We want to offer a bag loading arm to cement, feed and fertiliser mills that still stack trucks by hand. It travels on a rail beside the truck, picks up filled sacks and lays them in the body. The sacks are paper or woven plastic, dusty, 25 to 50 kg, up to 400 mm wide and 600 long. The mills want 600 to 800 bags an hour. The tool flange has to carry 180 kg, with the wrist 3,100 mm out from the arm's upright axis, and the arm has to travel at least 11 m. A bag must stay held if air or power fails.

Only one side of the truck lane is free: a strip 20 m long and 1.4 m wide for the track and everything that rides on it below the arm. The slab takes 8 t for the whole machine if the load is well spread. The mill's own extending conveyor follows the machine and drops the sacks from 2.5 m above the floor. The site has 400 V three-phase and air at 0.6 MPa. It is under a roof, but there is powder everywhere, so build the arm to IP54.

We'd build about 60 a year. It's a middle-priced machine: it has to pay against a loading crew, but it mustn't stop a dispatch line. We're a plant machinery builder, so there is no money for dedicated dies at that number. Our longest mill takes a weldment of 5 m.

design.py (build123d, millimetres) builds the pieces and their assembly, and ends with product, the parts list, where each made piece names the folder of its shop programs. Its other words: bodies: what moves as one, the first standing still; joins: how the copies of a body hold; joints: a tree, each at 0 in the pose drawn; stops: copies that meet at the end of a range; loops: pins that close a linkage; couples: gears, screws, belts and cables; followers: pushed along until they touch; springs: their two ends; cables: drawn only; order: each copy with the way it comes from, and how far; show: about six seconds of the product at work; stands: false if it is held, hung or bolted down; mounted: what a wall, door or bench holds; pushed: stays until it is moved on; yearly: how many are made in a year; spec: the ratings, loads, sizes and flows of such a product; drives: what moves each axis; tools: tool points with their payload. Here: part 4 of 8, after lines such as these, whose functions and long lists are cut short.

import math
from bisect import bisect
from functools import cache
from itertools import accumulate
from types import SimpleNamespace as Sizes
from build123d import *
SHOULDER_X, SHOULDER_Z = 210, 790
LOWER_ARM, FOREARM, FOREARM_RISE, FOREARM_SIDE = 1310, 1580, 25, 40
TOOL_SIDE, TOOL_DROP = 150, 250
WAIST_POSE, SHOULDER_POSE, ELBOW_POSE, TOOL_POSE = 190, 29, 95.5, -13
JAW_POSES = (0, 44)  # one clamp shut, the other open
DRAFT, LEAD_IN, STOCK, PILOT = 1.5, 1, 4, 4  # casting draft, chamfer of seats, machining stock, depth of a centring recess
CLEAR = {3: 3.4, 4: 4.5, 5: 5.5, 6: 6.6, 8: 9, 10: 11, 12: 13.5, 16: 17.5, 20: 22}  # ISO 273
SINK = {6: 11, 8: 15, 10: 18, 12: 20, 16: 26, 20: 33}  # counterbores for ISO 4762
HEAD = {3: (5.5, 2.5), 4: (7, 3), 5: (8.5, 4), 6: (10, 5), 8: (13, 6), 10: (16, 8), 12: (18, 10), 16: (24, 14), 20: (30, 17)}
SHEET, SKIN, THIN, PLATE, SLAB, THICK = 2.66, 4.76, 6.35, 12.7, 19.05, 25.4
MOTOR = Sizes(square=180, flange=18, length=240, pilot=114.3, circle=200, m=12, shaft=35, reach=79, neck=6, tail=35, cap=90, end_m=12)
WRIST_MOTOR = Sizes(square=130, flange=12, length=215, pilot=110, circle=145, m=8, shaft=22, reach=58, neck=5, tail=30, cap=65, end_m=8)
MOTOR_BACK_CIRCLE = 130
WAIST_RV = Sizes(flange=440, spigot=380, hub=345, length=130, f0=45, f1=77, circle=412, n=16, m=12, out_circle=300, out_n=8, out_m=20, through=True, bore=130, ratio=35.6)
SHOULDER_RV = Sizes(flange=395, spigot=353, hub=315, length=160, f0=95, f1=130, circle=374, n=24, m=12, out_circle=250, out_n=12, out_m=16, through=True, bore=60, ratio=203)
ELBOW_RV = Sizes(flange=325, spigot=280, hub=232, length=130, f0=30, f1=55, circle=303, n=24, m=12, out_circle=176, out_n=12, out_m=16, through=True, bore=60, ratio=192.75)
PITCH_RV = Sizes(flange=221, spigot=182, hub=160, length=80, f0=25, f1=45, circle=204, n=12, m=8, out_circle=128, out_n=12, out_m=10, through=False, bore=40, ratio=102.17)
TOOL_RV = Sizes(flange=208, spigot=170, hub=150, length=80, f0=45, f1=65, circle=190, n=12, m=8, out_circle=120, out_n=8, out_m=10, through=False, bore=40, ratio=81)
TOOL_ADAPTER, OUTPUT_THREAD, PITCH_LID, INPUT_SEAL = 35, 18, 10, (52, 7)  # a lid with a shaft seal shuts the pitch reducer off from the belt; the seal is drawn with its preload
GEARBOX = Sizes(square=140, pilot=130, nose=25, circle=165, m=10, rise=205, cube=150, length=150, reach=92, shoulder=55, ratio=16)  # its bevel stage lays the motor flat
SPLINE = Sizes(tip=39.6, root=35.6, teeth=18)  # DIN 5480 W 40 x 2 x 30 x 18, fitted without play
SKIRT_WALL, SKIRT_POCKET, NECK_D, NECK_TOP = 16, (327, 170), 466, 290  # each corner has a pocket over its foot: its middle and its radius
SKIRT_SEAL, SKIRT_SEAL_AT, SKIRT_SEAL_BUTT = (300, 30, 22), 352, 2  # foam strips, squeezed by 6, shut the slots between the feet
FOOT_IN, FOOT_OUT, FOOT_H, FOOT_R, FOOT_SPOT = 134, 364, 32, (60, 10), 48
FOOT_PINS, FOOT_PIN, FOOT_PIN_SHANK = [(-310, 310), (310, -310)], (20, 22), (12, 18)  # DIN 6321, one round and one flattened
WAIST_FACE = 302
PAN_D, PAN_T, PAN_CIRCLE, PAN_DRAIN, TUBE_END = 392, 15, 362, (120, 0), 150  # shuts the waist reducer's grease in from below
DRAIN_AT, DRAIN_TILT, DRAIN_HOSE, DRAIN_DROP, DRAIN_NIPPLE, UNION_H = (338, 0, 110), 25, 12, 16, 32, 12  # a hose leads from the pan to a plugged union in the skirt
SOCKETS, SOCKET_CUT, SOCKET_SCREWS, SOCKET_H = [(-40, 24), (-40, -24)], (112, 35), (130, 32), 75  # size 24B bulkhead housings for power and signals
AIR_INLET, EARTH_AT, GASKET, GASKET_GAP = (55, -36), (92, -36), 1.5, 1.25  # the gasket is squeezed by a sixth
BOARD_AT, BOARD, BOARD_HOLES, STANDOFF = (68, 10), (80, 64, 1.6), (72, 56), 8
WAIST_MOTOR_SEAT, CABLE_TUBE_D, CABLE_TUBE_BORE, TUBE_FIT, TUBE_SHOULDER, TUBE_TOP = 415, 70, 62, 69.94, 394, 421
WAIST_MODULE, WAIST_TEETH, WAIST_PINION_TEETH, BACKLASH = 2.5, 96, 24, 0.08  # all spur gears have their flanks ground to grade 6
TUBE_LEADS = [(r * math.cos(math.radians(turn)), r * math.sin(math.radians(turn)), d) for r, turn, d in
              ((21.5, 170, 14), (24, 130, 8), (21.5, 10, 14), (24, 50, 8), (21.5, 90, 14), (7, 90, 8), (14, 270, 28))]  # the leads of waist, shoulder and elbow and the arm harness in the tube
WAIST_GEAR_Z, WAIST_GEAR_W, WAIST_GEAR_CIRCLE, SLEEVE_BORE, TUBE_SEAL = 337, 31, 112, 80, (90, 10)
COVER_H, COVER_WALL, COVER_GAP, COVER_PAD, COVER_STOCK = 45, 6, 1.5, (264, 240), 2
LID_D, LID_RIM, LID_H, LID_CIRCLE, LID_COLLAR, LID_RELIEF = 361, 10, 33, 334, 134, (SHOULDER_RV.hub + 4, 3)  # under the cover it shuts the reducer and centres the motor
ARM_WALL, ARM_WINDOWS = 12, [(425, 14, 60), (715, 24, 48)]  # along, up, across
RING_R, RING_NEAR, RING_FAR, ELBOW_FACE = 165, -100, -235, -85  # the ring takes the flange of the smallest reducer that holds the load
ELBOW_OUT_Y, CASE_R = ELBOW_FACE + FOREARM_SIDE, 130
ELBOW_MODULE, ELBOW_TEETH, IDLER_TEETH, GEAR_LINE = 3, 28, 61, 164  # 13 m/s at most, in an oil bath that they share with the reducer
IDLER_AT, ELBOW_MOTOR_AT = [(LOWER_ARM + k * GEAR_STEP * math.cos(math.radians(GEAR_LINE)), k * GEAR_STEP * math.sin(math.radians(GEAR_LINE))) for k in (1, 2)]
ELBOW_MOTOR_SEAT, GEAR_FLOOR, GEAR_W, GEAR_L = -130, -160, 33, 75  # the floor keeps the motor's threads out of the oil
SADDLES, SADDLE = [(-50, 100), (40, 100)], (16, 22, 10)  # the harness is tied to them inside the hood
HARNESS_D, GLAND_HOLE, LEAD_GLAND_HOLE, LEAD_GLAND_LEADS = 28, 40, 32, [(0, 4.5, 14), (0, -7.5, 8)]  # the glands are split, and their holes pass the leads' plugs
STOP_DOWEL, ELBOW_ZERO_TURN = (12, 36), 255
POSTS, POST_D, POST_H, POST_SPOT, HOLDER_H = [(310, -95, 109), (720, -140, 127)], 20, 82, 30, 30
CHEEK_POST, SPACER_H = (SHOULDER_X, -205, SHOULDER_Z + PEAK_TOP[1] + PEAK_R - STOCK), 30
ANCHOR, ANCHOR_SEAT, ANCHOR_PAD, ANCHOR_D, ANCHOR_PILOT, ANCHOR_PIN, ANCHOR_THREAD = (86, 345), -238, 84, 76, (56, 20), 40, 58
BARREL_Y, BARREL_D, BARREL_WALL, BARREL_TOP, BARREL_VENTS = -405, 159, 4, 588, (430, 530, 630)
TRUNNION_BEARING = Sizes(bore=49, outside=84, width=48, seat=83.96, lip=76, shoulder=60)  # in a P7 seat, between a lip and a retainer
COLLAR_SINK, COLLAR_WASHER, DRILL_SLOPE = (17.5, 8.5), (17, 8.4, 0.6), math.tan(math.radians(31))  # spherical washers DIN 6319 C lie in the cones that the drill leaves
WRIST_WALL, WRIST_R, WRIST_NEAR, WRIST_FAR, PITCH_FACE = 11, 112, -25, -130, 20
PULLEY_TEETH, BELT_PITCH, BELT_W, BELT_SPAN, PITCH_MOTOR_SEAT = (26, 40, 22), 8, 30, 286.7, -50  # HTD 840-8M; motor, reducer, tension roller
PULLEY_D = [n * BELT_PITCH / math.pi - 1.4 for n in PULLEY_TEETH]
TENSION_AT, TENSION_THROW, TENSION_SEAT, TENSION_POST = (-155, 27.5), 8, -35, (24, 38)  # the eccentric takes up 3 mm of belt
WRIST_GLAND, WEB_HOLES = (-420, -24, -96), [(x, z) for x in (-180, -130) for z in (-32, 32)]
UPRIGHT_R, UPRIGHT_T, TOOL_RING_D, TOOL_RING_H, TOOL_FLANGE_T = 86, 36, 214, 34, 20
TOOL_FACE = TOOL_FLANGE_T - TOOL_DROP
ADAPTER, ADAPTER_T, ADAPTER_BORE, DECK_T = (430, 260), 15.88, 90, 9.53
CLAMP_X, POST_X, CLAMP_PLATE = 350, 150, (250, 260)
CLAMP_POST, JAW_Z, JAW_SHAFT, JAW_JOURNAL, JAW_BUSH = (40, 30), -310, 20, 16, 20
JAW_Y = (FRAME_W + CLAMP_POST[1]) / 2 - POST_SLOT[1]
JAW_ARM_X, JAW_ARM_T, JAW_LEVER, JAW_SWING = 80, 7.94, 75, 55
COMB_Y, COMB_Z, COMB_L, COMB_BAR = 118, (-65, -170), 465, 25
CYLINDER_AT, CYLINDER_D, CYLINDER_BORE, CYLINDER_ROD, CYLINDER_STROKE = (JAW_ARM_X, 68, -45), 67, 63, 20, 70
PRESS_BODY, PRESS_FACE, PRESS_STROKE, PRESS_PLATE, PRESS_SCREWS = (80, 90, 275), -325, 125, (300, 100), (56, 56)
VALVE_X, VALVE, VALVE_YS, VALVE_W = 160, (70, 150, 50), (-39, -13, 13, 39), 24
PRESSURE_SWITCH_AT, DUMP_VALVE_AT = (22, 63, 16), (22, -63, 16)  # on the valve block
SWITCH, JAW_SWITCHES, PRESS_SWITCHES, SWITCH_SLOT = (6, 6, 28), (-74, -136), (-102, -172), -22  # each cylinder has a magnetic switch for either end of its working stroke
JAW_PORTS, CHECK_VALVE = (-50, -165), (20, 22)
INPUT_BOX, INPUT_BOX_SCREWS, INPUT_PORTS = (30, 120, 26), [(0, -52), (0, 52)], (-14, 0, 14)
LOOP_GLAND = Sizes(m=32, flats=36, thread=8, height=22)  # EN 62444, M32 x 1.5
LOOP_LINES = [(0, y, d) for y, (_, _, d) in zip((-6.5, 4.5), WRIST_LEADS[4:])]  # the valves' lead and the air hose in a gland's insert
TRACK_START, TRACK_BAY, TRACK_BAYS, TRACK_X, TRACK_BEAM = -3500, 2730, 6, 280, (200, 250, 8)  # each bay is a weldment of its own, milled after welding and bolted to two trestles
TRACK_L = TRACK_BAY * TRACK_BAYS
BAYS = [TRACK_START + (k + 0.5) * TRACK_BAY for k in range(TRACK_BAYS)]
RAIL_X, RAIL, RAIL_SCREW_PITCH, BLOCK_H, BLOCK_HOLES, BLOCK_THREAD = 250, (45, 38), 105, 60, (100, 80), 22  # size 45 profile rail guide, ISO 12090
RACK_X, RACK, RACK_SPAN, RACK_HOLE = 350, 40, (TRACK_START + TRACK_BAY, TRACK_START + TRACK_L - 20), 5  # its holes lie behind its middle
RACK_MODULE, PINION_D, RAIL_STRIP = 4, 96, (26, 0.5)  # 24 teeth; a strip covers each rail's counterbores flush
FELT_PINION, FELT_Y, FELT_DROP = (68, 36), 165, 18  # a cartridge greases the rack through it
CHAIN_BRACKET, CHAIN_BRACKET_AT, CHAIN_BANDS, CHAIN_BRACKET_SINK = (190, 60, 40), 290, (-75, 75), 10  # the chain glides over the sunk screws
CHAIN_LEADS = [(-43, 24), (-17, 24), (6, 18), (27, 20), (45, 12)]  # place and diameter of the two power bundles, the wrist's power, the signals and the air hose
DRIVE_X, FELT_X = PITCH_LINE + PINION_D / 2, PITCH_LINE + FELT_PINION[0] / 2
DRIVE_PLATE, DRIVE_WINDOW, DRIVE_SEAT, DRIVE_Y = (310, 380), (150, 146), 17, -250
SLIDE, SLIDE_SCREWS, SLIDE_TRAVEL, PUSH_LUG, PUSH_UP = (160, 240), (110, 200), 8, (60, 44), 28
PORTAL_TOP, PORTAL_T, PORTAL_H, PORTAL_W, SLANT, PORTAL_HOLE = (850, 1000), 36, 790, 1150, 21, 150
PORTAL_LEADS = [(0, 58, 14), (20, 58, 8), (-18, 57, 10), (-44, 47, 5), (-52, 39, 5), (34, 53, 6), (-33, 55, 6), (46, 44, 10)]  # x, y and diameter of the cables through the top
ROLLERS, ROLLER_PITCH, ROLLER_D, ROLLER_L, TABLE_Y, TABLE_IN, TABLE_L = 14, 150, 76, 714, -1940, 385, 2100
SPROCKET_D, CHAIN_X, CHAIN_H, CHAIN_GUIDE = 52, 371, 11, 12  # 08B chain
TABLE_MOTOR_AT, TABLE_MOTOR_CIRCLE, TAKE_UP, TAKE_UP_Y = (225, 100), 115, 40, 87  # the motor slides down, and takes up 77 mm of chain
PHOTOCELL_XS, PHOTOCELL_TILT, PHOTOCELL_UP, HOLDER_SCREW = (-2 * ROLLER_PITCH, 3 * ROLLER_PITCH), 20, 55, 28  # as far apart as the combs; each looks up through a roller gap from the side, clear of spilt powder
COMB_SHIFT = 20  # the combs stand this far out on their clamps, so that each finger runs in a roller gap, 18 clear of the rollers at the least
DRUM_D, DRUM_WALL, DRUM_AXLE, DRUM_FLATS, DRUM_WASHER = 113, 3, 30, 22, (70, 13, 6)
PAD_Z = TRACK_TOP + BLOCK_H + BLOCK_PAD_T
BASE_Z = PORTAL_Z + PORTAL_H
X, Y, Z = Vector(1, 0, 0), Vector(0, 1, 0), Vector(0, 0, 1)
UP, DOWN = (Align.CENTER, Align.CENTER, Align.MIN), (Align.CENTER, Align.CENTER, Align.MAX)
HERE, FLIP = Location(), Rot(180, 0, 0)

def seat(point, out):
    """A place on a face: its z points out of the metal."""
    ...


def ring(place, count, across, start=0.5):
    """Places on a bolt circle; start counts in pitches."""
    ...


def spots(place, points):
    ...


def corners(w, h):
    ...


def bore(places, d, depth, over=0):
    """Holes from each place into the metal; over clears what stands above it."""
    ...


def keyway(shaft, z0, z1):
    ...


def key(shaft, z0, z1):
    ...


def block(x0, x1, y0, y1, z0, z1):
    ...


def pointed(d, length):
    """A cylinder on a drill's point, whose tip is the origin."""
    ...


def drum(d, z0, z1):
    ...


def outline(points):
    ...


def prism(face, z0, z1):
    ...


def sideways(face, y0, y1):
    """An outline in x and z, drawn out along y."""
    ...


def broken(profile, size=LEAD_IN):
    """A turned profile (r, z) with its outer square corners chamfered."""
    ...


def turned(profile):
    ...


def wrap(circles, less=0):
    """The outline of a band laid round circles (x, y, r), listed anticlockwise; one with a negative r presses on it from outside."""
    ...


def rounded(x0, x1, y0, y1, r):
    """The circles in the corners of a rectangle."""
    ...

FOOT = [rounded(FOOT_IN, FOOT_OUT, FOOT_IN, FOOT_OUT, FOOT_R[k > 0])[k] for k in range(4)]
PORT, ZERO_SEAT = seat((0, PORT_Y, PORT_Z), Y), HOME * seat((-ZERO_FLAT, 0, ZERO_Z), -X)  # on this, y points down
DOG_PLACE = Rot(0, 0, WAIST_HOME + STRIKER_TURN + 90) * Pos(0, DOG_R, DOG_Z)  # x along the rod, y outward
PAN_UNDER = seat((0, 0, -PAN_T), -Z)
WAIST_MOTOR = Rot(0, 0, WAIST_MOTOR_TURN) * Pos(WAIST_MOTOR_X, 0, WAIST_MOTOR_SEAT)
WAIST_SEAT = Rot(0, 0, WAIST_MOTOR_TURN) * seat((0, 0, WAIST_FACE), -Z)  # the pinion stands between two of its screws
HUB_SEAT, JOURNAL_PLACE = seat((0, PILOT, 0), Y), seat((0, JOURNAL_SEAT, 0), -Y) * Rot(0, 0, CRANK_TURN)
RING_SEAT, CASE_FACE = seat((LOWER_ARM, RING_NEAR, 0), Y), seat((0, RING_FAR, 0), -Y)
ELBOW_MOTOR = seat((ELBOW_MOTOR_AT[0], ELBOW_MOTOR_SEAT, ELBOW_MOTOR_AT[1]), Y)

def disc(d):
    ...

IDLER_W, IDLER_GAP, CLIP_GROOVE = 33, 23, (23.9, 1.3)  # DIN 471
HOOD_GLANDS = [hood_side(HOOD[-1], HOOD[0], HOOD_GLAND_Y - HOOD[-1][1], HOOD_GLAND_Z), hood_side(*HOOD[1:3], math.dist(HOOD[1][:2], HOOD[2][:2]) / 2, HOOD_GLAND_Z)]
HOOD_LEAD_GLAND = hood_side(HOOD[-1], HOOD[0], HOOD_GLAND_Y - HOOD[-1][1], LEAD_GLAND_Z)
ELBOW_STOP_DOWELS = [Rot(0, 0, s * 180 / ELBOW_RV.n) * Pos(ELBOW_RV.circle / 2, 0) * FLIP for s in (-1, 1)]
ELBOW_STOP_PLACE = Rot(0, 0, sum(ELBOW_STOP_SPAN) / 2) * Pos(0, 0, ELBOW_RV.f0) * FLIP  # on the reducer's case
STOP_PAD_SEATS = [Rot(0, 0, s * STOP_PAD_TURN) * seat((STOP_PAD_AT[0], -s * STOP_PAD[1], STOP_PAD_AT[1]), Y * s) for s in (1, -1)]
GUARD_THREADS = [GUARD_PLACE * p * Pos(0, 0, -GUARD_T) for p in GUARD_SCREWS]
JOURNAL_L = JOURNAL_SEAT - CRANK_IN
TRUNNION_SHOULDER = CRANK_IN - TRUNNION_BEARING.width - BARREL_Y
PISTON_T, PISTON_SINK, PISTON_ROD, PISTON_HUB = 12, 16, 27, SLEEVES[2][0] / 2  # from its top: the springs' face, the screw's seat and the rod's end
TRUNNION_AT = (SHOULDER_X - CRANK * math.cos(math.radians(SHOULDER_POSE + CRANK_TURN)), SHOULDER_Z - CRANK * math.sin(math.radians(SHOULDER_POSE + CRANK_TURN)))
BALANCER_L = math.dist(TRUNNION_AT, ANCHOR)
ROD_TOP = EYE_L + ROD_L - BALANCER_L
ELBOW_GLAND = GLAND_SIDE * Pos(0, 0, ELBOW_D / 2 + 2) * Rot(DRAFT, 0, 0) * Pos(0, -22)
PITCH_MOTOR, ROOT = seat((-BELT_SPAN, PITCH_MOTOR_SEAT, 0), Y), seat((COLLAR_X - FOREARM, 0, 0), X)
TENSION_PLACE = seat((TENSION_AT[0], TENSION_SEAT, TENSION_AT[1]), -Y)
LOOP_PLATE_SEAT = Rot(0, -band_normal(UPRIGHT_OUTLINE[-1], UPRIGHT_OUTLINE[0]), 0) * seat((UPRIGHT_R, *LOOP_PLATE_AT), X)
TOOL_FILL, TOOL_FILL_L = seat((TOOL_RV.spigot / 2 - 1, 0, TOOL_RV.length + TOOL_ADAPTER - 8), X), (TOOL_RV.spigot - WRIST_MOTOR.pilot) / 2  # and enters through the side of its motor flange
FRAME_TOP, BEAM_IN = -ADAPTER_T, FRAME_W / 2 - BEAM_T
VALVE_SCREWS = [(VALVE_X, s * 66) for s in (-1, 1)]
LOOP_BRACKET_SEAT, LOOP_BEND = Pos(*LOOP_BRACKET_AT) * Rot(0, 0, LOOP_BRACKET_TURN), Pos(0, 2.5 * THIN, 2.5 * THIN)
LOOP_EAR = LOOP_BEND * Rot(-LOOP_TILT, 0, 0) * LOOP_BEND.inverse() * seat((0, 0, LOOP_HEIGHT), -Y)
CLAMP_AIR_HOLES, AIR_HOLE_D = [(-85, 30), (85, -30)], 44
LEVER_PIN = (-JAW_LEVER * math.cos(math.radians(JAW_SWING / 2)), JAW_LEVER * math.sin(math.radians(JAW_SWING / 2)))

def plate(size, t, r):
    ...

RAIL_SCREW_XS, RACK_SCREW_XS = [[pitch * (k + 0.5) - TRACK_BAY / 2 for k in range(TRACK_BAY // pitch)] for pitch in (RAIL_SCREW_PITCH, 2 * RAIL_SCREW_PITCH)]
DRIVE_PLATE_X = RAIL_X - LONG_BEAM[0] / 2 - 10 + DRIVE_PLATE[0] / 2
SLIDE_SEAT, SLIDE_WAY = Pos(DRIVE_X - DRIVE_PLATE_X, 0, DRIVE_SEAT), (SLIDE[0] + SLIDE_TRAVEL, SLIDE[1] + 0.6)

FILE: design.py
def make_collar_washer():
    """DIN 6319 C, with its spherical face drawn as a cone."""
    outside, inside, rim = COLLAR_WASHER
    return pointed(outside, rim) - drum(inside, 0, outside)


def make_sunk_screw(m, length, head):
    """ISO 10642; the top of its head is z = 0."""
    return turned([(0, -length), (m / 2 - 0.3, -length), (m / 2, 0.3 - length), (m / 2, (m - head) / 2), (head / 2, 0), (0, 0)]) - hexagon(2 * m / 3, -2.6, 1)


def hexagon(across, z0, z1):
    return prism(outline([(p.position.X, p.position.Y) for p in ring(HERE, 6, across / math.cos(math.pi / 6))]), z0, z1)


@cache
def make_ring(outside, inside, width):
    """A washer, a bush, a seal or one ring of a bearing."""
    return turned([(inside / 2, 0), (outside / 2, 0), (outside / 2, width), (inside / 2, width)])


@cache
def make_pin(d, length):
    return turned(broken([(0, 0), (d / 2, 0), (d / 2, length), (0, length)], 0.5))


@cache
def make_nut(m, across, height):
    return hexagon(across, 0, height) - drum(m, 0, height)


@cache
def make_flanged_bush(inside, outside, length, collar, lip):
    return turned([(inside / 2, lip), (collar / 2, lip), (collar / 2, 0), (outside / 2, 0), (outside / 2, -length), (inside / 2, -length)])


@cache
def make_plug(m, length, across, height):
    """A screw plug, grease nipple, breather or air coupling."""
    return hexagon(across, 0, height / 2).fuse(drum(m, -length, 0), drum(0.8 * across, height / 2, height))


def make_gland(hole, leads):
    """A split gland that is pushed into a plain hole, and grips its leads."""
    r = hole / 2
    return with_holes(turned([(0, -7), (r + 0.15, -7), (r + 0.15, 0), (r + 3, 0), (r + 3, 4), (r - 2, 18), (0, 18)]), leads)


def make_loop_gland():
    """Its cap nut squeezes a slit rubber insert round both lines."""
    g = LOOP_GLAND
    with BuildPart() as gland:
        add(turned(broken([(0, -g.thread), (g.m / 2, -g.thread), (g.m / 2, g.height), (0, g.height)])))
        add([hexagon(g.flats, 0, 5), hexagon(g.flats, 8, g.height - 4)])
        for x, y, d in LOOP_LINES:
            bore(Pos(x, y, g.height), d, g.height + g.thread)
    return gland.part


@cache
def make_conduit_holder():
    """Its hinged cap opens, so that the harness is laid in."""
    with BuildPart() as holder:
        add([drum(10, -15, 0), drum(24, 0, 12), Pos(0, 0, HOLDER_H) * Rot(0, 90, 0) * drum(46, -18, 18)])
        add(Pos(0, 0, HOLDER_H) * Rot(0, 90, 0) * drum(HARNESS_D + 0.5, -20, 20), mode=Mode.SUBTRACT)
    return holder.part


def bearing_rings(b, corner=0):
    """corner: the chamfer by which the inner ring clears its shaft's fillet."""
    middle = (b.bore + b.outside) / 2 - (b.outside - b.bore) / 6
    inner = make_ring(middle - 0.1, b.bore, b.width)
    if corner:
        inner = inner.chamfer(corner, None, inner.edges().group_by(Axis.Z)[-1].sort_by(SortBy.LENGTH).filter_by(GeomType.CIRCLE)[:1])
    return inner, make_ring(b.outside, middle, b.width)

def motor_parts(m, plugs=(), box=None):
    """Case with stator, rotor with shaft, brake and encoder of a servo motor; flange at z = 0, shaft toward -z. With plugs, its sockets are angled toward +x, and drawn with them; on a box they stand straight out."""
    s, back, cut = m.square / 2, m.length - m.tail, m.circle / 2 - HEAD[m.m][0] / 2 - 1.5
    stack, core = back - 0.27 * m.length, 0.52 * s
    corner = lambda r: Rot(0, 0, 45) * block(-r, r, -r, r, -20, m.length)
    cap = [(m.cap / 2, back + max(m.cap / 2 - s + 9, 0))]
    with BuildPart() as case:
        add(block(-s, s, -s, s, 0, m.flange) & corner(m.circle / 2 + 1.3 * m.m))
        add(block(-s, s, -s, s, m.flange, stack) & corner(cut))
        add(turned([(0, stack), (s - 1, stack), (s - 1, back - 8), (s - 9, back), *cap, (m.cap / 2, m.length - 5), (m.cap / 2 - 5, m.length), (0, m.length)]))
        add(drum(m.pilot - 0.04, -3, 0))
        if box:
            width, reach, z0, z1 = box
            add(sideways(wrap(rounded(-width / 2, width / 2, z0, z1, 8)), s - 22, reach))
            add([seat((0, 0, z), Y) * turned(broken([(0, s), (d / 2 + 4, s), (d / 2 + 4, reach + 30), (d / 2, reach + 30), (d / 2, y), (0, y)], 3)) for y, z, d in plugs])
        elif plugs:
            add([part for y, z, d in plugs for part in (seat((-30, s - 22, z), Y) * drum(d - 4, 0, y - s + 22), seat((-45, y, z), X) * drum(d, 0, 65))])
        else:
            add([seat((x, s - 22, back - 26), Y) * drum(d, 0, 44) for x, d in ((-0.24 * s, 0.36 * s), (0.24 * s, 0.24 * s))])  # power and encoder sockets
        add(turned([(0, -4), (m.shaft / 2 + 5.05, -4), (m.shaft / 2 + 5.05, 30), (core + 1, 30), (core + 1, stack - 12), (m.shaft / 2 + 0.05, stack - 12), (m.shaft / 2 + 0.05, stack + 6),
                    (0.56 * s, stack + 6), (0.56 * s, back - 12), (0.4 * s, back - 12), (0.4 * s, m.length - 6), (0, m.length - 6)]), mode=Mode.SUBTRACT)
        bore(ring(Pos(0, 0, m.flange), 4, m.circle), CLEAR[m.m], m.flange)
        if m.square > MOTOR_BACK_CIRCLE:
            bore(ring(Pos(0, 0, back), 4, MOTOR_BACK_CIRCLE), 6, 14)
    with BuildPart() as rotor:
        add(turned([(0, -m.reach), (m.shaft / 2 - 0.01, -m.reach), (m.shaft / 2 - 0.01, -m.neck), (m.shaft / 2 + 5, -m.neck), (m.shaft / 2 + 5, 30.1), (core, 30.1), (core, stack - 12.1),
                    (m.shaft / 2, stack - 12.1), (m.shaft / 2, back - 8), (6, back - 8), (6, m.length - 10), (0, m.length - 10)]))
        key(m.shaft, 4 - m.reach, -m.neck - 8)
        bore(seat((0, 0, -m.reach), -Z), m.end_m, 30)
    brake = Pos(0, 0, stack + 6) * make_ring(1.12 * s, m.shaft + 0.2, back - stack - 20)
    encoder = Pos(0, 0, m.length - 24) * make_ring(0.8 * s, 12.2, 18)
    return Sizes(case=case.part, rotor=rotor.part, brake=Part() + brake, encoder=Part() + encoder)


INPUT_COLLAR, INPUT_WEB = 40, 14


def reducer_parts(r, motor=None):
    """Case, output carrier, main bearing and lip seal of a cycloidal reducer; the output face is z = 0. With motor, the case has that motor's flange."""
    hub, t = r.hub / 2, (r.spigot - r.hub) / 4
    rooms = [make_ring(r.hub + 2 * t, r.hub - t, 14).moved(Pos(0, 0, z)) for z in bearing_places(r)] + [make_ring(r.hub + 2 * t, r.hub, 7).moved(Pos(0, 0, 10))]
    with BuildPart() as case:
        add(turned([(hub + 0.05, 10), (r.spigot / 2 - 1, 10), (r.spigot / 2 - 1, r.f0), (r.flange / 2, r.f0), (r.flange / 2, r.f1), (r.spigot / 2 - 1, r.f1), (r.spigot / 2 - 1, r.length), (hub + 0.05, r.length)]))
        pilot = (r.f0 - 40, r.f0) if r is SHOULDER_RV else (r.f1, r.f1 + 30)
        add(make_ring(r.spigot - 0.04, r.spigot - 4, pilot[1] - pilot[0]).moved(Pos(0, 0, pilot[0])))
        if r is SHOULDER_RV:
            add(make_ring(r.spigot - 0.04, r.spigot - 4, 10).moved(Pos(0, 0, r.length - 10)))
            bore(ring(Pos(0, 0, r.length), 8, LID_CIRCLE), 8, 18)
        if r is WAIST_RV:
            add(make_ring(r.spigot - 0.04, r.spigot - 4, 10).moved(Pos(0, 0, r.length - 10)))
            bore(ring(Pos(0, 0, r.length), 8, PAN_CIRCLE), 8, 20)
        if r is ELBOW_RV:
            bore([ELBOW_STOP_PLACE * p * FLIP for p in ELBOW_STOP_DOWELS], STOP_DOWEL[0], r.f1 - r.f0)
            bore(GUARD_THREADS, 6, 14)
        if r is PITCH_RV:
            top = r.length + PITCH_LID
            add(turned([(hub + 0.05, r.length), (r.spigot / 2 - 1, r.length), (r.spigot / 2 - 1, top), (INPUT_SEAL[0] / 2, top), (INPUT_SEAL[0] / 2, r.length + 2), (hub + 0.05, r.length + 2)]))
        if motor:
            top = r.length + TOOL_ADAPTER
            add(turned([(hub + 0.05, r.length), (r.spigot / 2 - 1, r.length), (r.spigot / 2 - 1, top), (motor.pilot / 2, top), (motor.pilot / 2, r.length + 2), (hub + 0.05, r.length + 2)]))
            bore(ring(Pos(0, 0, top), 4, motor.circle), motor.m, 20)
            bore(TOOL_FILL, 10, TOOL_FILL_L)
        add(rooms, mode=Mode.SUBTRACT)
        bore(ring(Pos(0, 0, r.f1), r.n, r.circle), CLEAR[r.m], r.f1 - r.f0)
    with BuildPart() as output:
        add(make_ring(r.hub - 0.04, r.bore + 0.1, r.length))
        add([make_ring(r.hub + 2, r.hub - t - 0.1, 14.2).moved(Pos(0, 0, z - 0.1)) for z in bearing_places(r)], mode=Mode.SUBTRACT)
        if r is not WAIST_RV and r is not SHOULDER_RV and not motor:
            add(Pos(0, 0, INPUT_COLLAR - 0.05) * make_ring(r.bore + 10.1, r.bore, 10.1), mode=Mode.SUBTRACT)
        if r.through:
            bore(ring(Pos(0, 0, r.length), r.out_n, r.out_circle), HEAD[r.out_m][0] + 2, r.out_m + 1)
            bore(ring(Pos(0, 0, r.length), r.out_n, r.out_circle), CLEAR[r.out_m], r.length)
        else:
            bore(ring(FLIP, r.out_n, r.out_circle), r.out_m, OUTPUT_THREAD + 4)
    return Sizes(case=case.part, output=output.part, bearing=make_ring(r.hub + 2 * t, r.hub - t, 14), seal=make_ring(r.hub + 2 * t, r.hub, 7))


def bearing_places(r):
    return 19, r.length - (40 if r.through else 18)


def make_input_gear(r, m, shoulder):
    """A reducer's input gear, bored for the motor's shaft; its teeth are left plain."""
    with BuildPart() as gear:
        add(drum(r.bore, 15, shoulder))
        floor = shoulder - m.reach + m.neck - 1
        bore(Pos(0, 0, shoulder), m.shaft, shoulder - floor)
        keyway(m.shaft, floor, shoulder)
        bore(Pos(0, 0, floor), CLEAR[m.end_m], INPUT_WEB)
        bore(Pos(0, 0, floor - INPUT_WEB), SINK[m.end_m], floor)
    return gear.part


def make_input_shaft(r, m, shoulder, length):
    """A reducer's input shaft, which ends like the motor's."""
    end = shoulder + length
    with BuildPart() as shaft:
        add([drum(r.bore, 15, shoulder), drum(r.bore + 10, INPUT_COLLAR, INPUT_COLLAR + 10), drum(m.shaft - 0.02, shoulder, end)])
        key(m.shaft, shoulder + 4, end - 4)
        bore(Pos(0, 0, end), m.end_m, 30)
    return shaft.part


SLEEVE_TOP = WAIST_FACE - WAIST_GEAR_Z - PILOT


def make_waist_sleeve():
    with BuildPart() as sleeve:
        add(make_ring(WAIST_RV.bore - 0.02, SLEEVE_BORE, WAIST_RV.length - SLEEVE_TOP).moved(Pos(0, 0, SLEEVE_TOP)))
        bore(ring(FLIP * Pos(0, 0, -SLEEVE_TOP), 6, WAIST_GEAR_CIRCLE), 8, 20)
    return sleeve.part


PULLEY_L = WRIST_MOTOR.reach - WRIST_MOTOR.neck + 1
BELT_Z = PULLEY_L - BELT_W - 4
ELBOW_SHAFT = (ELBOW_OUT_Y - ELBOW_MOTOR_SEAT + MOTOR.neck, MOTOR.reach - MOTOR.neck)  # shoulder and length of each input shaft's end
PITCH_SHOULDER = PITCH_RV.length + PITCH_LID + 1
PULLEY_CUT = PITCH_SHOULDER - PITCH_FACE + PITCH_MOTOR_SEAT - WRIST_MOTOR.neck
PITCH_SHAFT = (PITCH_SHOULDER, PULLEY_L - 1 - PULLEY_CUT)


def make_pulley(d, cut=0, flanged=False):
    """An HTD 8M pulley; its hub bears on z = cut."""
    with BuildPart() as pulley:
        add([drum(38, cut, BELT_Z), drum(d, BELT_Z - 3, PULLEY_L)])
        if flanged:
            add([drum(d + 10, z, z + 1.5) for z in (BELT_Z - 3, BELT_Z + BELT_W + 1.5)])
        bore(Pos(0, 0, PULLEY_L), WRIST_MOTOR.shaft, PULLEY_L)
        keyway(WRIST_MOTOR.shaft, 0, PULLEY_L)
    return pulley.part


TENSION_HUB = 39


def tension_roller_parts():
    """Eccentric hub and wheel of the belt's tension roller, about the wheel's axis."""
    hub = turned([(0, 0), (20, 0), (20, 0.9), (17.5, 0.9), (17.5, BELT_W + 3.1), (20, BELT_W + 3.1), (20, BELT_W + 4), (0, BELT_W + 4)]).fuse(hexagon(32, BELT_W + 4, TENSION_HUB))
    return hub - Pos(TENSION_THROW, 0) * drum(CLEAR[8], 0, TENSION_HUB), make_ring(PULLEY_D[2], 35.06, BELT_W + 2).moved(Pos(0, 0, 1))


def make_band(circles, thick, width):
    """A belt or chain round its wheels."""
    return prism(Face(wrap(circles, -thick).outer_wire(), [wrap(circles).outer_wire()]), 0, width)


def spline():
    """The section of the gearbox's shaft and of the pinion's bore, with straight flanks."""
    step = 360 / SPLINE.teeth
    tooth = [(SPLINE.root, -0.35), (SPLINE.tip, -0.15), (SPLINE.tip, 0.15), (SPLINE.root, 0.35)]
    return outline([tuple(Vector(d / 2, 0).rotate(Axis.Z, (k + part) * step))[:2] for k in range(SPLINE.teeth) for d, part in tooth])


GEARBOX_FLANGE = seat((-GEARBOX.length, 0, GEARBOX.rise), -X)


def gearbox_parts():
    g = GEARBOX
    with BuildPart() as case:
        add([plate((g.square, g.square), 24, 6), drum(g.square - 6, 0, g.rise), Pos(0, 0, g.rise - g.cube / 2) * plate((g.cube, g.cube), g.cube, 12), drum(g.pilot - 0.04, -g.nose, 0)])
        add([GEARBOX_FLANGE * drum(g.square - 16, -g.length, -20), GEARBOX_FLANGE * Pos(0, 0, -40) * plate((MOTOR.square, MOTOR.square), 40, 20)])
        add(turned([(0, -g.nose), (25.05, -g.nose), (25.05, 40), (50.05, 40), (50.05, 90), (15.05, 90), (15.05, g.rise), (0, g.rise)]), mode=Mode.SUBTRACT)
        bore(GEARBOX_FLANGE, MOTOR.pilot, 5)
        bore(GEARBOX_FLANGE, 60.1, 100)
        bore(GEARBOX_FLANGE, 35.1, g.length + 20)
        bore(ring(FLIP, 4, g.circle), g.m, 22)
        bore(ring(GEARBOX_FLANGE, 4, MOTOR.circle), MOTOR.m, 26)
    with BuildPart() as output:
        add([prism(spline(), 1 - g.reach, -g.shoulder), drum(50, -g.shoulder, 40.1), drum(100, 40.1, 89.9), drum(30, 89.9, g.rise - 17.7)])
        bore(seat((0, 0, 1 - g.reach), -Z), 12, 30)
    with BuildPart() as hub:
        add([drum(60, -99.9, -MOTOR.neck), drum(35, -g.length - 19.9, -99.9)])
        bore(Pos(0, 0, -MOTOR.neck), MOTOR.shaft, MOTOR.reach)
        keyway(MOTOR.shaft, -MOTOR.neck - MOTOR.reach, 0)
    return Sizes(case=case.part, output=output.part, hub=hub.part)


def make_rack_pinion():
    """Pinions and rack are drawn to their pitch lines."""
    with BuildPart() as pinion:
        add(drum(PINION_D - 0.2, 0, GEARBOX.reach - GEARBOX.shoulder))
        add(prism(spline(), 0, GEARBOX.reach), mode=Mode.SUBTRACT)
    return pinion.part


def felt_pinion_parts():
    """Hollow axle and felt wheel of the rack's lubricating pinion; the axle's collar bears on z = 0."""
    end = FELT_DROP + FELT_PINION[1]
    with BuildPart() as axle:
        add([drum(10, -9, 0), hexagon(22, 0, FELT_DROP - 0.1), drum(12, 0, end + 0.1), drum(22, end + 0.1, end + 3)])
        add([drum(4, -9, end - FELT_PINION[1] / 2), Pos(0, 0, end - FELT_PINION[1] / 2) * Rot(0, 90, 0) * drum(3, -7, 7)], mode=Mode.SUBTRACT)
    return axle.part, make_ring(FELT_PINION[0] - 0.2, 12.06, FELT_PINION[1]).moved(Pos(0, 0, FELT_DROP))


def make_lubricator():
    return turned([(2, -8), (5, -8), (5, 0), (9, 0), (9, 10), (35, 26), (35, 104), (30, 110), (0, 110), (0, 10), (2, 10)])


RAIL_SCREW_YS, RACK_SCREW_YS = [y + x for y in BAYS for x in RAIL_SCREW_XS], [y + x for y in BAYS[1:] for x in RACK_SCREW_XS]
RAIL_SEAT = 21


def rail_section(play=0):
    w, h = RAIL[0] / 2 + play, RAIL[1] + play
    half = [(w, 0), (w, 12), (w - 5, 17), (w - 5, 24), (w, 29), (w, h)]
    return outline(half + [(-x, z) for x, z in half[::-1]])


def make_rail():
    with BuildPart() as rail:
        add(sideways(rail_section(), TRACK_START + 20, TRACK_START + TRACK_L - 20))
        bore([Pos(0, y, RAIL[1]) for y in RAIL_SCREW_YS], SINK[12], RAIL[1] - RAIL_SEAT)
        bore([Pos(0, y, RAIL[1]) for y in RAIL_SCREW_YS], CLEAR[12], RAIL[1])
        add(Pos(0, 0, RAIL[1] - RAIL_STRIP[1]) * make_strip(*RAIL_STRIP), mode=Mode.SUBTRACT)
    return rail.part


def make_strip(width, thick):
    """Cut from the roll, as long as the rails."""
    return block(-width / 2, width / 2, TRACK_START + 20, TRACK_START + TRACK_L - 20, 0, thick)


def make_guide_block():
    with BuildPart() as guide:
        add([block(-43, 43, -70, 70, 9.5, BLOCK_H - 2), block(-60, 60, -50, 50, BLOCK_H - BLOCK_THREAD, BLOCK_H)])
        add([block(-41, 41, -88, 88, 10.5, BLOCK_H - 4), block(-39, 39, -90, 90, 11.5, BLOCK_H - 5)])  # oil cartridges, double seals and steel scrapers
        add(seat((0, -90, BLOCK_H - 12), -Y) * drum(8, 0, 12))  # grease nipple
        add(sideways(rail_section(0.03), -100, 100), mode=Mode.SUBTRACT)
        bore(spots(Pos(0, 0, BLOCK_H), corners(*BLOCK_HOLES)), 12, BLOCK_THREAD)
    return guide.part


def make_rack():
    with BuildPart() as rack:
        add(block(-RACK / 2, RACK / 2 - RACK_MODULE, *RACK_SPAN, 0, RACK))
        bore([Pos(-RACK_HOLE, y, RACK) for y in RACK_SCREW_YS], SINK[12], RACK - RAIL_SEAT)
        bore([Pos(-RACK_HOLE, y, RACK) for y in RACK_SCREW_YS], CLEAR[12], RACK)
    return rack.part


def make_chain_bracket():
    """An end of the energy chain, whose comb grips the cables."""
    with BuildPart() as bracket:
        Box(*CHAIN_BRACKET, align=UP)
        add([sideways(Pos(x, CHAIN_BRACKET[2] / 2) * disc(d), -CHAIN_BRACKET[1], CHAIN_BRACKET[1]) for x, d in CHAIN_LEADS], mode=Mode.SUBTRACT)
        bore([Pos(x, 0, CHAIN_BRACKET[2]) for x in CHAIN_BANDS], SINK[8], CHAIN_BRACKET_SINK)
        bore([Pos(x, 0, CHAIN_BRACKET[2]) for x in CHAIN_BANDS], CLEAR[8], CHAIN_BRACKET[2])
    return bracket.part


def make_buffer(d, h, m):
    return turned([(0, -16), (m / 2, -16), (m / 2, 0), (d / 2, 0), (d / 2, h - 6), (d / 2 - 6, h), (0, h)])


def make_socket():
    with BuildPart() as socket:
        add([plate((140, 43), 5, 3), Pos(0, 0, -22) * plate((SOCKET_CUT[0] - 1, SOCKET_CUT[1] - 1), 22, 4), plate((120, 43), SOCKET_H, 6)])
        bore(spots(Pos(0, 0, 5), corners(*SOCKET_SCREWS)), CLEAR[4], 5)
    return socket.part


def with_holes(part, leads):
    return part - [Pos(x, y) * drum(d, -50, 50) for x, y, d in leads]


def make_portal_grommet():
    """Its membrane grips each cable."""
    return with_holes(turned([(0, -36), (PORTAL_HOLE / 2 - 5, -36), (PORTAL_HOLE / 2 - 5, 3), (PORTAL_HOLE / 2 + 10, 3), (PORTAL_HOLE / 2 + 10, 0), (PORTAL_HOLE / 2 + 0.2, 0), (PORTAL_HOLE / 2 + 0.2, -40), (0, -40)]), PORTAL_LEADS)


def make_tube_grommet():
    return with_holes(drum(CABLE_TUBE_BORE + 0.4, -12, 0), TUBE_LEADS)


def make_mouth_bush():
    """Rounds the cable tube's lower end, z = 0."""
    r = CABLE_TUBE_BORE / 2
    return turned([(r - 2, 12), (r - 2, 0), (r - 1, -3), (r + 2, -6), (r + 5, -6), (r + 5, 0), (r + 0.1, 0), (r + 0.1, 12)])


def make_skirt_seal():
    """Its ends are cut to butt against the feet."""
    with BuildPart() as seal:
        with Locations((0, SKIRT_SEAL_AT)):
            Box(*SKIRT_SEAL, align=UP)
        add([Rot(0, 0, turn) * prism(wrap(FOOT, SKIRT_SEAL_BUTT), 0, FOOT_H) for turn in (0, 90)], mode=Mode.SUBTRACT)
    return seal.part


def make_drain_elbow():
    """Hangs from the pan at z = 0, with its hose nipple toward +x."""
    along = Pos(0, 0, DRAIN_DROP) * Rot(0, 90, 0)
    with BuildPart() as elbow:
        add([drum(10, -9, 0), hexagon(17, 0, DRAIN_DROP + 8), along * drum(DRAIN_HOSE, 0, DRAIN_NIPPLE)])
        add([drum(6, -9, DRAIN_DROP), along * drum(7, -4, DRAIN_NIPPLE)], mode=Mode.SUBTRACT)
    return elbow.part


def make_drain_union():
    with BuildPart() as union:
        add([hexagon(22, 0, UNION_H), drum(16, -SKIRT_WALL, 0), drum(DRAIN_HOSE, -DRAIN_NIPPLE, 0)])
        bore(Pos(0, 0, UNION_H), 10, UNION_H + 2)
        bore(HERE, 7, DRAIN_NIPPLE)
    return union.part


def make_diamond_pin(d, length, shank):
    """Its shank is set in retaining compound, so that it cannot walk out; its head is relieved along x, which points to the round dowel of the pair."""
    head = outline([(0.35 * d, 0), (0, 0.7 * d), (-0.35 * d, 0), (0, -0.7 * d)])
    return make_pin(d - 0.03, length) & drum(2 * d, 0, shank).fuse(prism(head, shank, length))


def make_foot_pin(flattened=False):
    """DIN 6321; the flattened one bears only across x."""
    (d, h), (shank, depth) = FOOT_PIN, FOOT_PIN_SHANK
    head = turned([(0, 0), (d / 2 - 0.01, 0), (d / 2 - 0.01, h - 6), (d / 2 - 1.6, h), (0, h)])
    if flattened:
        head &= prism(outline([(0.35 * d, 0), (0, 0.7 * d), (-0.35 * d, 0), (0, -0.7 * d)]), 0, h)
    return head.fuse(drum(shank + 0.02, -depth, 0))


def make_holder_spacer():
    return hexagon(19, 0, SPACER_H).fuse(drum(10, -15, 0)) - drum(10, SPACER_H - 20, SPACER_H)


def make_saddle():
    """A mount for a cable tie, with a threaded insert."""
    return plate(SADDLE[:2], SADDLE[2], 2) - [drum(6, 0, 7.5), block(-3, 3, -20, 20, 7.5, 9)]


def make_hose_grommet():
    r = AIR_HOLE_D / 2
    return turned([(r - 4, -DECK_T), (r - 4, 2), (r + 4, 2), (r + 4, 0), (r + 0.2, 0), (r + 0.2, -DECK_T)])


def make_standoff():
    return hexagon(5, 0, STANDOFF).fuse(drum(3, -4, 0)) - drum(3, 1.5, STANDOFF)


def make_stop_button():
    return turned([(0, -45), (11, -45), (11, 0), (15, 0), (15, 14), (20, 16), (20, 24), (14, 30), (0, 31)])


def make_photocell():
    return turned([(0, -25), (9, -25), (9, 0), (12, 0), (12, 5), (9, 5), (9, 40), (0, 40)])


PHOTOCELL_SEAT = Rot(PHOTOCELL_TILT, 0, 0) * seat((0, 2, PHOTOCELL_UP), Y)


def make_sensor_holder():
    with BuildPart() as holder:
        add([block(-15, HOLDER_SCREW + 10, -10, 10, 0, 4), Rot(PHOTOCELL_TILT, 0, 0) * block(-15, 15, -2, 2, 2, PHOTOCELL_UP + 15)])
        bore(PHOTOCELL_SEAT, 18.5, 4)
        bore(Pos(HOLDER_SCREW, 0, 4), CLEAR[6], 4)
    return holder.part


def snub_idler_parts():
    """Hub and sprocket of a chain idler; the hub's foot is z = 0."""
    near = TABLE_IN - CHAIN_X - 4
    hub = turned([(5, 0), (12, 0), (12, near - 0.1), (8, near - 0.1), (8, near + 8.1), (11, near + 8.1), (11, near + 12), (5, near + 12)])
    return hub, make_ring(SPROCKET_D, 16.06, 8).moved(Pos(0, 0, near))


def roller_parts():
    """Axle and shell of a conveyor roller, along z, with the sprocket toward +z."""
    half, r = ROLLER_L / 2, ROLLER_D / 2
    with BuildPart() as axle:
        add(turned([(0, -TABLE_IN), (10, -TABLE_IN), (10, 20.1 - half), (13, 20.1 - half), (13, half - 20.1), (10, half - 20.1), (10, TABLE_IN), (0, TABLE_IN)]))
        bore([Pos(0, 0, TABLE_IN), FLIP * Pos(0, 0, TABLE_IN)], 8, 22)
    shell = turned([(10.03, -half - 4), (22, -half - 4), (24, -half), (r - 3, -half), (r, 3 - half), (r, half - 3), (r - 3, half), (18, half), (18, CHAIN_X - 4), (SPROCKET_D / 2, CHAIN_X - 4),
                    (SPROCKET_D / 2, CHAIN_X + 4), (10.03, CHAIN_X + 4), (10.03, half - 20), (r - 3, half - 20), (r - 3, 20 - half), (10.03, 20 - half)])
    return axle.part, shell


def drum_parts(length, half, flats=0, tapped=True, motor=False):
    """Axle and shell of a conveyor drum, along z; beyond its shoulders at half, the axle has flats. A drum motor's motor and gears sit on its axle"""
    face, r, axle_r = length / 2, DRUM_D / 2, DRUM_AXLE / 2
    with BuildPart() as axle:
        add([drum(DRUM_AXLE, -half, half), drum(DRUM_AXLE + 6, 20.1 - face, face - 20.1)])
        if flats:
            add(drum(DRUM_AXLE, -half - flats, half + flats) & block(-DRUM_FLATS / 2, DRUM_FLATS / 2, -r, r, -2 * half, 2 * half))
        if motor:
            add(drum(DRUM_D - 20, -120, 120))
        if tapped:
            bore(both_ends(half + flats), 12, 28)
    shell = turned([(axle_r + 0.03, -face), (r - 2, -face), (r, 2 - face), (r, face - 2), (r - 2, face), (axle_r + 0.03, face), (axle_r + 0.03, face - 20), (r - DRUM_WALL, face - 20), (r - DRUM_WALL, 20 - face), (axle_r + 0.03, 20 - face)])
    return axle.part, shell


def both_ends(half, place=HERE):
    return [place * end * Pos(0, 0, half) for end in (HERE, FLIP)]


def table_motor_parts():
    """Gear motor and its shaft with the sprocket; the flange is z = 0."""
    reach = TABLE_IN + SKIN - CHAIN_X
    with BuildPart() as case:
        add([plate((110, 110), 90, 12), turned([(0, 90), (58, 90), (58, 230), (48, 245), (0, 245)]), block(-35, 35, 50, 82, 120, 190), drum(59.7, -4, 0)])
        add(turned([(0, -4), (10.05, -4), (10.05, 30), (30.05, 30), (30.05, 70), (0, 70)]), mode=Mode.SUBTRACT)
        bore(ring(FLIP, 4, TABLE_MOTOR_CIRCLE), 8, 18)
    return case.part, turned([(0, -reach - 4), (SPROCKET_D / 2, -reach - 4), (SPROCKET_D / 2, 4 - reach), (10, 4 - reach), (10, 30.1), (30, 30.1), (30, 69.9), (0, 69.9)])


def jaw_pin(pose):
    """Where the lever's pin lies across the clamp, with the jaw opened by pose."""
    p = Vector(0, *LEVER_PIN).rotate(Axis.X, pose)
    return Vector(JAW_ARM_X, JAW_Y + p.Y, JAW_Z + p.Z)


CYLINDER_SHUT = (jaw_pin(0) - Vector(CYLINDER_AT)).length
ROD_PORT = seat((0, -CYLINDER_D / 2, JAW_PORTS[1]), -Y)
SLOT_FLOORS = [Rot(0, 0, turn) * Pos(PRESS_BODY[0] / 2 - SWITCH[0], SWITCH_SLOT) for turn in (0, 180)]


def jaw_cylinder_parts():
    """Bracket, barrel and rod of a pivoted air cylinder; the pivots lie along x, and the rod runs down."""
    r, drop, room, piston = CYLINDER_D / 2, FRAME_TOP - CYLINDER_AT[2], 62, 24
    across = Rot(0, 90, 0)
    with BuildPart() as bracket:
        add([block(-23, 23, -14, 14, drop - 14, drop), block(-14, -8.1, -12, 12, -10, drop), block(8.1, 14, -12, 12, -10, drop), across * drum(10, -14, 14)])
        bore([Pos(x, 0, drop) for x in (-15, 15)], 8, 13)
    with BuildPart() as barrel:
        add([block(-8, 8, -10, 10, -24, 10), turned([(0, -22), (r, -22), (r, -176), (15, -176), (15, -190), (0, -190)])])
        add([across * drum(10.06, -9, 9), drum(CYLINDER_BORE, -room - CYLINDER_STROKE - piston, -room), drum(CYLINDER_ROD + 0.06, -191, -room)], mode=Mode.SUBTRACT)
        bore(ROD_PORT, 12, 10)
    with BuildPart() as rod:
        add([drum(CYLINDER_BORE - 0.1, CYLINDER_SHUT - room - piston, CYLINDER_SHUT - room), drum(CYLINDER_ROD, 36, CYLINDER_SHUT - room), block(-12, 15, -11, 11, -11, 38)])
        add([block(-4.3, 4.3, -12, 12, -12, 30), across * drum(10, -13, 5), across * drum(8, 0, 16)], mode=Mode.SUBTRACT)
    return Sizes(bracket=bracket.part, barrel=barrel.part, rod=rod.part)


def make_switch():
    """A cylinder's magnetic switch; it lies on x = 0, and its lead leaves upward."""
    return block(0, SWITCH[0], -SWITCH[1] / 2, SWITCH[1] / 2, -SWITCH[2] / 2, SWITCH[2] / 2)


def make_band_switch():
    with BuildPart() as switch:
        add([Pos(0, 0, -5) * make_ring(CYLINDER_D + 1.6, CYLINDER_D, 10), Pos(CYLINDER_D / 2 + 0.2, 0) * make_switch()])
    return switch.part

def make_check_valve():
    """Locks the air that holds a jaw shut, until the other port or the button at its side opens it."""
    d, h = CHECK_VALVE
    return hexagon(17, 0, 5).fuse(drum(12, -8, 0), drum(d, 5, h), seat((0, 0, h - 8), Y) * drum(8, 0, d / 2 + 5))


def make_pressure_switch():
    return hexagon(17, 0, 8).fuse(drum(10, -8, 0), drum(20, 8, 34), drum(12, 34, 40))


def make_dump_valve():
    """Its knob shuts the inlet and vents the block; a padlock goes through the hole."""
    return hexagon(17, 0, 8).fuse(drum(10, -8, 0), drum(20, 8, 26), block(-10, 10, -3, 3, 26, 40)) - seat((0, 0, 33), Y) * drum(7, -5, 5)


def make_input_box():
    with BuildPart() as box:
        add(plate(INPUT_BOX[:2], INPUT_BOX[2], 5))
        bore(spots(Pos(0, 0, INPUT_BOX[2]), INPUT_BOX_SCREWS), 9, 4)
        bore(spots(Pos(0, 0, INPUT_BOX[2]), INPUT_BOX_SCREWS), CLEAR[4], INPUT_BOX[2])
    return box.part


def make_shoulder_screw():
    return turned([(0, -27), (4, -27), (4, -16.3), (4.98, -16.3), (4.98, 0), (8, 0), (8, 7), (0, 7)]) - hexagon(5, 3, 7)


def press_cylinder_parts():
    """Body and rods of a guided air cylinder that hangs from z = 0."""
    w, d, h = PRESS_BODY
    face, top = PRESS_FACE - FRAME_TOP, -90
    with BuildPart() as barrel:
        add(Pos(0, 0, -h) * plate((w, d), h, 8))
        add([drum(50, top - PRESS_STROKE - 25, top), drum(20.06, -h, top), *[Pos(0, y) * drum(12.06, -h, -40) for y in (-35, 35)]], mode=Mode.SUBTRACT)
        add([floor * block(0, SWITCH[0], -SWITCH[1] / 2, SWITCH[1] / 2, -h, 0) for floor in SLOT_FLOORS], mode=Mode.SUBTRACT)
        bore(spots(HERE, corners(*PRESS_SCREWS)), 8, 22)
    with BuildPart() as rods:
        add([drum(49.9, top - 25, top), drum(20, face, top), *[Pos(0, y) * drum(12, face, -50) for y in (-35, 35)], Pos(0, 0, face) * plate((w - 4, d), 18, 6)])
        bore(spots(FLIP * Pos(0, 0, -face), corners(*PRESS_SCREWS)), 6, 15)
    return barrel.part, rods.part


def make_valve_block():
    w, d, h = VALVE
    with BuildPart() as valves:
        add([block(-w / 2, w / 2, -d / 2, d / 2, 0, 16), *[block(-w / 2, w / 2, y - VALVE_W / 2, y + VALVE_W / 2, 16, h) for y in VALVE_YS]])
        bore([Pos(0, y, 16) for _, y in VALVE_SCREWS], CLEAR[6], 16)
        bore(spots(HERE, [PRESSURE_SWITCH_AT, DUMP_VALVE_AT]), 10, 11)
    return valves.part


def make_window_plug(d):
    return turned([(0, 0), (d / 2 - 2, 0), (d / 2 + 0.2, -2), (d / 2 + 0.2, -20), (d / 2 - 4, -20), (d / 2 - 4, -4), (0, -4)])


def make_tube_plug(size):
    """A ribbed plug for box section; its cap lies on z = 0."""
    w, h, wall = size
    inside, depth = (w - 2 * wall + 0.06, h - 2 * wall + 0.06), 4 * wall
    with BuildPart() as cap:
        add([plate((w, h), wall / 2 + 1, 1.5 * wall), Pos(0, 0, -depth) * plate(inside, depth, wall)])
        add(Pos(0, 0, -depth) * plate([v - wall for v in inside], depth, wall / 2), mode=Mode.SUBTRACT)
    return cap.part


def make_circlip():
    return make_ring(30, CLIP_GROOVE[0], 1.2) - block(0, 20, -1.5, 1.5, -1, 2)


def make_set_screw(m, length):
    return make_stud(m, length) - hexagon(m / 2, -0.4 * length, 1)


def make_stud(m, length):
    return turned(broken([(0, 0), (m / 2, 0), (m / 2, -length), (0, -length)], 0.5))


# ---------------------------------------------------------------- where the links stand
BASE = Pos(0, 0, BASE_Z)
TURRET = BASE * Rot(0, 0, WAIST_POSE)
LOWER = TURRET * Pos(SHOULDER_X, 0, SHOULDER_Z) * Rot(0, -SHOULDER_POSE, 0)
FORE = LOWER * Pos(LOWER_ARM, FOREARM_SIDE, 0) * Rot(0, ELBOW_POSE, 0)
TIP = FORE * Pos(FOREARM, 0, FOREARM_RISE)
WRIST = TIP * Rot(0, SHOULDER_POSE - ELBOW_POSE, 0)
TOOL = WRIST * Pos(0, TOOL_SIDE, -TOOL_DROP) * Rot(0, 0, TOOL_POSE)
BARREL = TURRET * Pos(TRUNNION_AT[0], BARREL_Y, TRUNNION_AT[1]) * Rot(0, math.degrees(math.atan2(TRUNNION_AT[0] - ANCHOR[0], TRUNNION_AT[1] - ANCHOR[1])), 0)
EYE = BARREL * Pos(0, 0, -BALANCER_L)

# Each reducer's case on one link and its output on the next.
WAIST_CASE, WAIST_IN, WAIST_OUT = *[link * seat((0, 0, WAIST_FACE), -Z) for link in (BASE, TURRET)], TURRET * WAIST_SEAT
SHOULDER_CASE, SHOULDER_OUT = TURRET * seat((SHOULDER_X, 0, SHOULDER_Z), Y), LOWER * seat((0, 0, 0), Y)
ELBOW_CASE, ELBOW_OUT = LOWER * seat((LOWER_ARM, ELBOW_OUT_Y, 0), -Y), FORE * seat((0, ELBOW_FACE, 0), -Y)
PITCH_CASE, PITCH_OUT = [link * seat((0, PITCH_FACE, 0), -Y) for link in (TIP, WRIST)]
TOOL_CASE, TOOL_OUT = WRIST * Pos(0, TOOL_SIDE, TOOL_FACE), TOOL * Pos(0, 0, TOOL_FLANGE_T)

# Motor flanges, turned so that the sockets face their cables.
DRIVE_PLATE_AT = Pos(DRIVE_PLATE_X, DRIVE_Y, PAD_Z - SLAB)
GEARBOX_AT, FELT_AT = DRIVE_PLATE_AT * SLIDE_SEAT * Pos(0, 0, SLAB), Pos(FELT_X, DRIVE_Y + FELT_Y, PAD_Z - SLAB) * FLIP
PUSH_LUG_AT = DRIVE_PLATE_AT * seat((DRIVE_PLATE[0] / 2, 0, PUSH_LUG[1] / 2), X)
M_TRAVEL = GEARBOX_AT * GEARBOX_FLANGE * Rot(0, 0, 180)
M_WAIST = TURRET * WAIST_MOTOR * Rot(0, 0, 90)
COVER = SHOULDER_CASE * Pos(0, 0, SHOULDER_RV.length)
M_SHOULDER = COVER * Pos(0, 0, COVER_H)
M_ELBOW = LOWER * ELBOW_MOTOR * Rot(0, 0, 180)
M_PITCH = TIP * PITCH_MOTOR
M_TOOL = TOOL_CASE * Pos(0, 0, TOOL_RV.length + TOOL_ADAPTER) * Rot(0, 0, -90)

# Shafts and gears, turned so that their teeth mesh.
WAIST_ROTOR = TURRET * WAIST_MOTOR * Rot(0, 0, 180 / WAIST_PINION_TEETH)
ELBOW_ROTOR = LOWER * ELBOW_MOTOR * Rot(0, 0, 180 - GEAR_LINE + 180 / ELBOW_TEETH)
ELBOW_INPUT = LOWER * seat((LOWER_ARM, ELBOW_MOTOR_SEAT, 0), Y) * Rot(0, 0, -GEAR_LINE)
PITCH_INPUT = TIP * seat((0, PITCH_MOTOR_SEAT, 0), Y)
ON_SHAFT, ON_WRIST_SHAFT = Pos(0, 0, -MOTOR.neck - GEAR_L), FLIP * Pos(0, 0, WRIST_MOTOR.neck)
GEAR_COVER = LOWER * CASE_FACE
IDLER_PIN_AT = LOWER * seat((IDLER_AT[0], RING_FAR, IDLER_AT[1]), Y)
IDLER_PLACE = IDLER_PIN_AT * Pos(0, 0, IDLER_GAP) * Rot(0, 0, -GEAR_LINE)
JOURNAL_AT = LOWER * JOURNAL_PLACE
CRANK_AT = JOURNAL_AT * Pos(0, 0, JOURNAL_L)
TRUNNION_PLACE = BARREL * seat((0, 0, 0), Y)
PISTON_AT = BARREL * Pos(0, 0, ROD_TOP + PISTON_ROD) * FLIP
PAN_AT, DOG_AT = BASE * Pos(0, 0, WAIST_FACE - WAIST_RV.length), BASE * DOG_PLACE
DRAIN_ELBOW = PAN_AT * PAN_UNDER * Pos(*PAN_DRAIN)
PLATE_AT = BASE * PORT * Pos(0, 0, GASKET_GAP)
TRUNNION_END = TRUNNION_PLACE * Pos(0, 0, TRUNNION_SHOULDER + TRUNNION_BEARING.width)
TENSION_ROLLER = TIP * TENSION_PLACE * Pos(-TENSION_THROW, 0, TENSION_POST[1])
BELT = [(0, 0, PULLEY_D[1] / 2), (TENSION_AT[0] - TENSION_THROW, TENSION_AT[1], PULLEY_D[2] / 2), (-BELT_SPAN, 0, PULLEY_D[0] / 2)]
POST_PLACES, SPACER_AT = [LOWER * Pos(*p) for p in POSTS], TURRET * Pos(*CHEEK_POST)
HOLDERS = [p * Pos(0, 0, POST_H) for p in POST_PLACES] + [SPACER_AT * Pos(0, 0, SPACER_H)]
WINDOW_PLUGS = [LOWER * seat((x, y, z), Y) for (x, z, _), y in zip(ARM_WINDOWS, (-27, -68))]
ELBOW_STOP_AT = ELBOW_CASE * ELBOW_STOP_PLACE
STOP_PADS = [ELBOW_STOP_AT * p for p in STOP_PAD_SEATS]
LEAD_GLAND = M_ELBOW * HOOD_LEAD_GLAND
GLANDS = [*[M_ELBOW * g for g in HOOD_GLANDS], FORE * ELBOW_GLAND, TIP * seat(WRIST_GLAND, -Z)]
LOOP_GLANDS = [WRIST * LOOP_PLATE_SEAT * Pos(0, 0, DECK_T), TOOL * LOOP_BRACKET_SEAT * LOOP_EAR * Rot(0, 0, 180)]

CLAMPS = [TOOL * Pos(s * CLAMP_X, 0) for s in (1, -1)]
JAW_SIDES = [(clamp * Rot(0, 0, turn), pose) for clamp, pose in zip(CLAMPS, JAW_POSES) for turn in (0, 180)]
JAWS = [side * Pos(0, JAW_Y, JAW_Z) * Rot(pose, 0, 0) for side, pose in JAW_SIDES]
JAW_COMBS = [jaw * Pos(COMB_SHIFT * s, COMB_Y) for jaw, s in zip(JAWS, (1, -1, -1, 1))]
PRESS_PLATES = [clamp * Pos(0, 0, PRESS_FACE) * FLIP for clamp in CLAMPS]
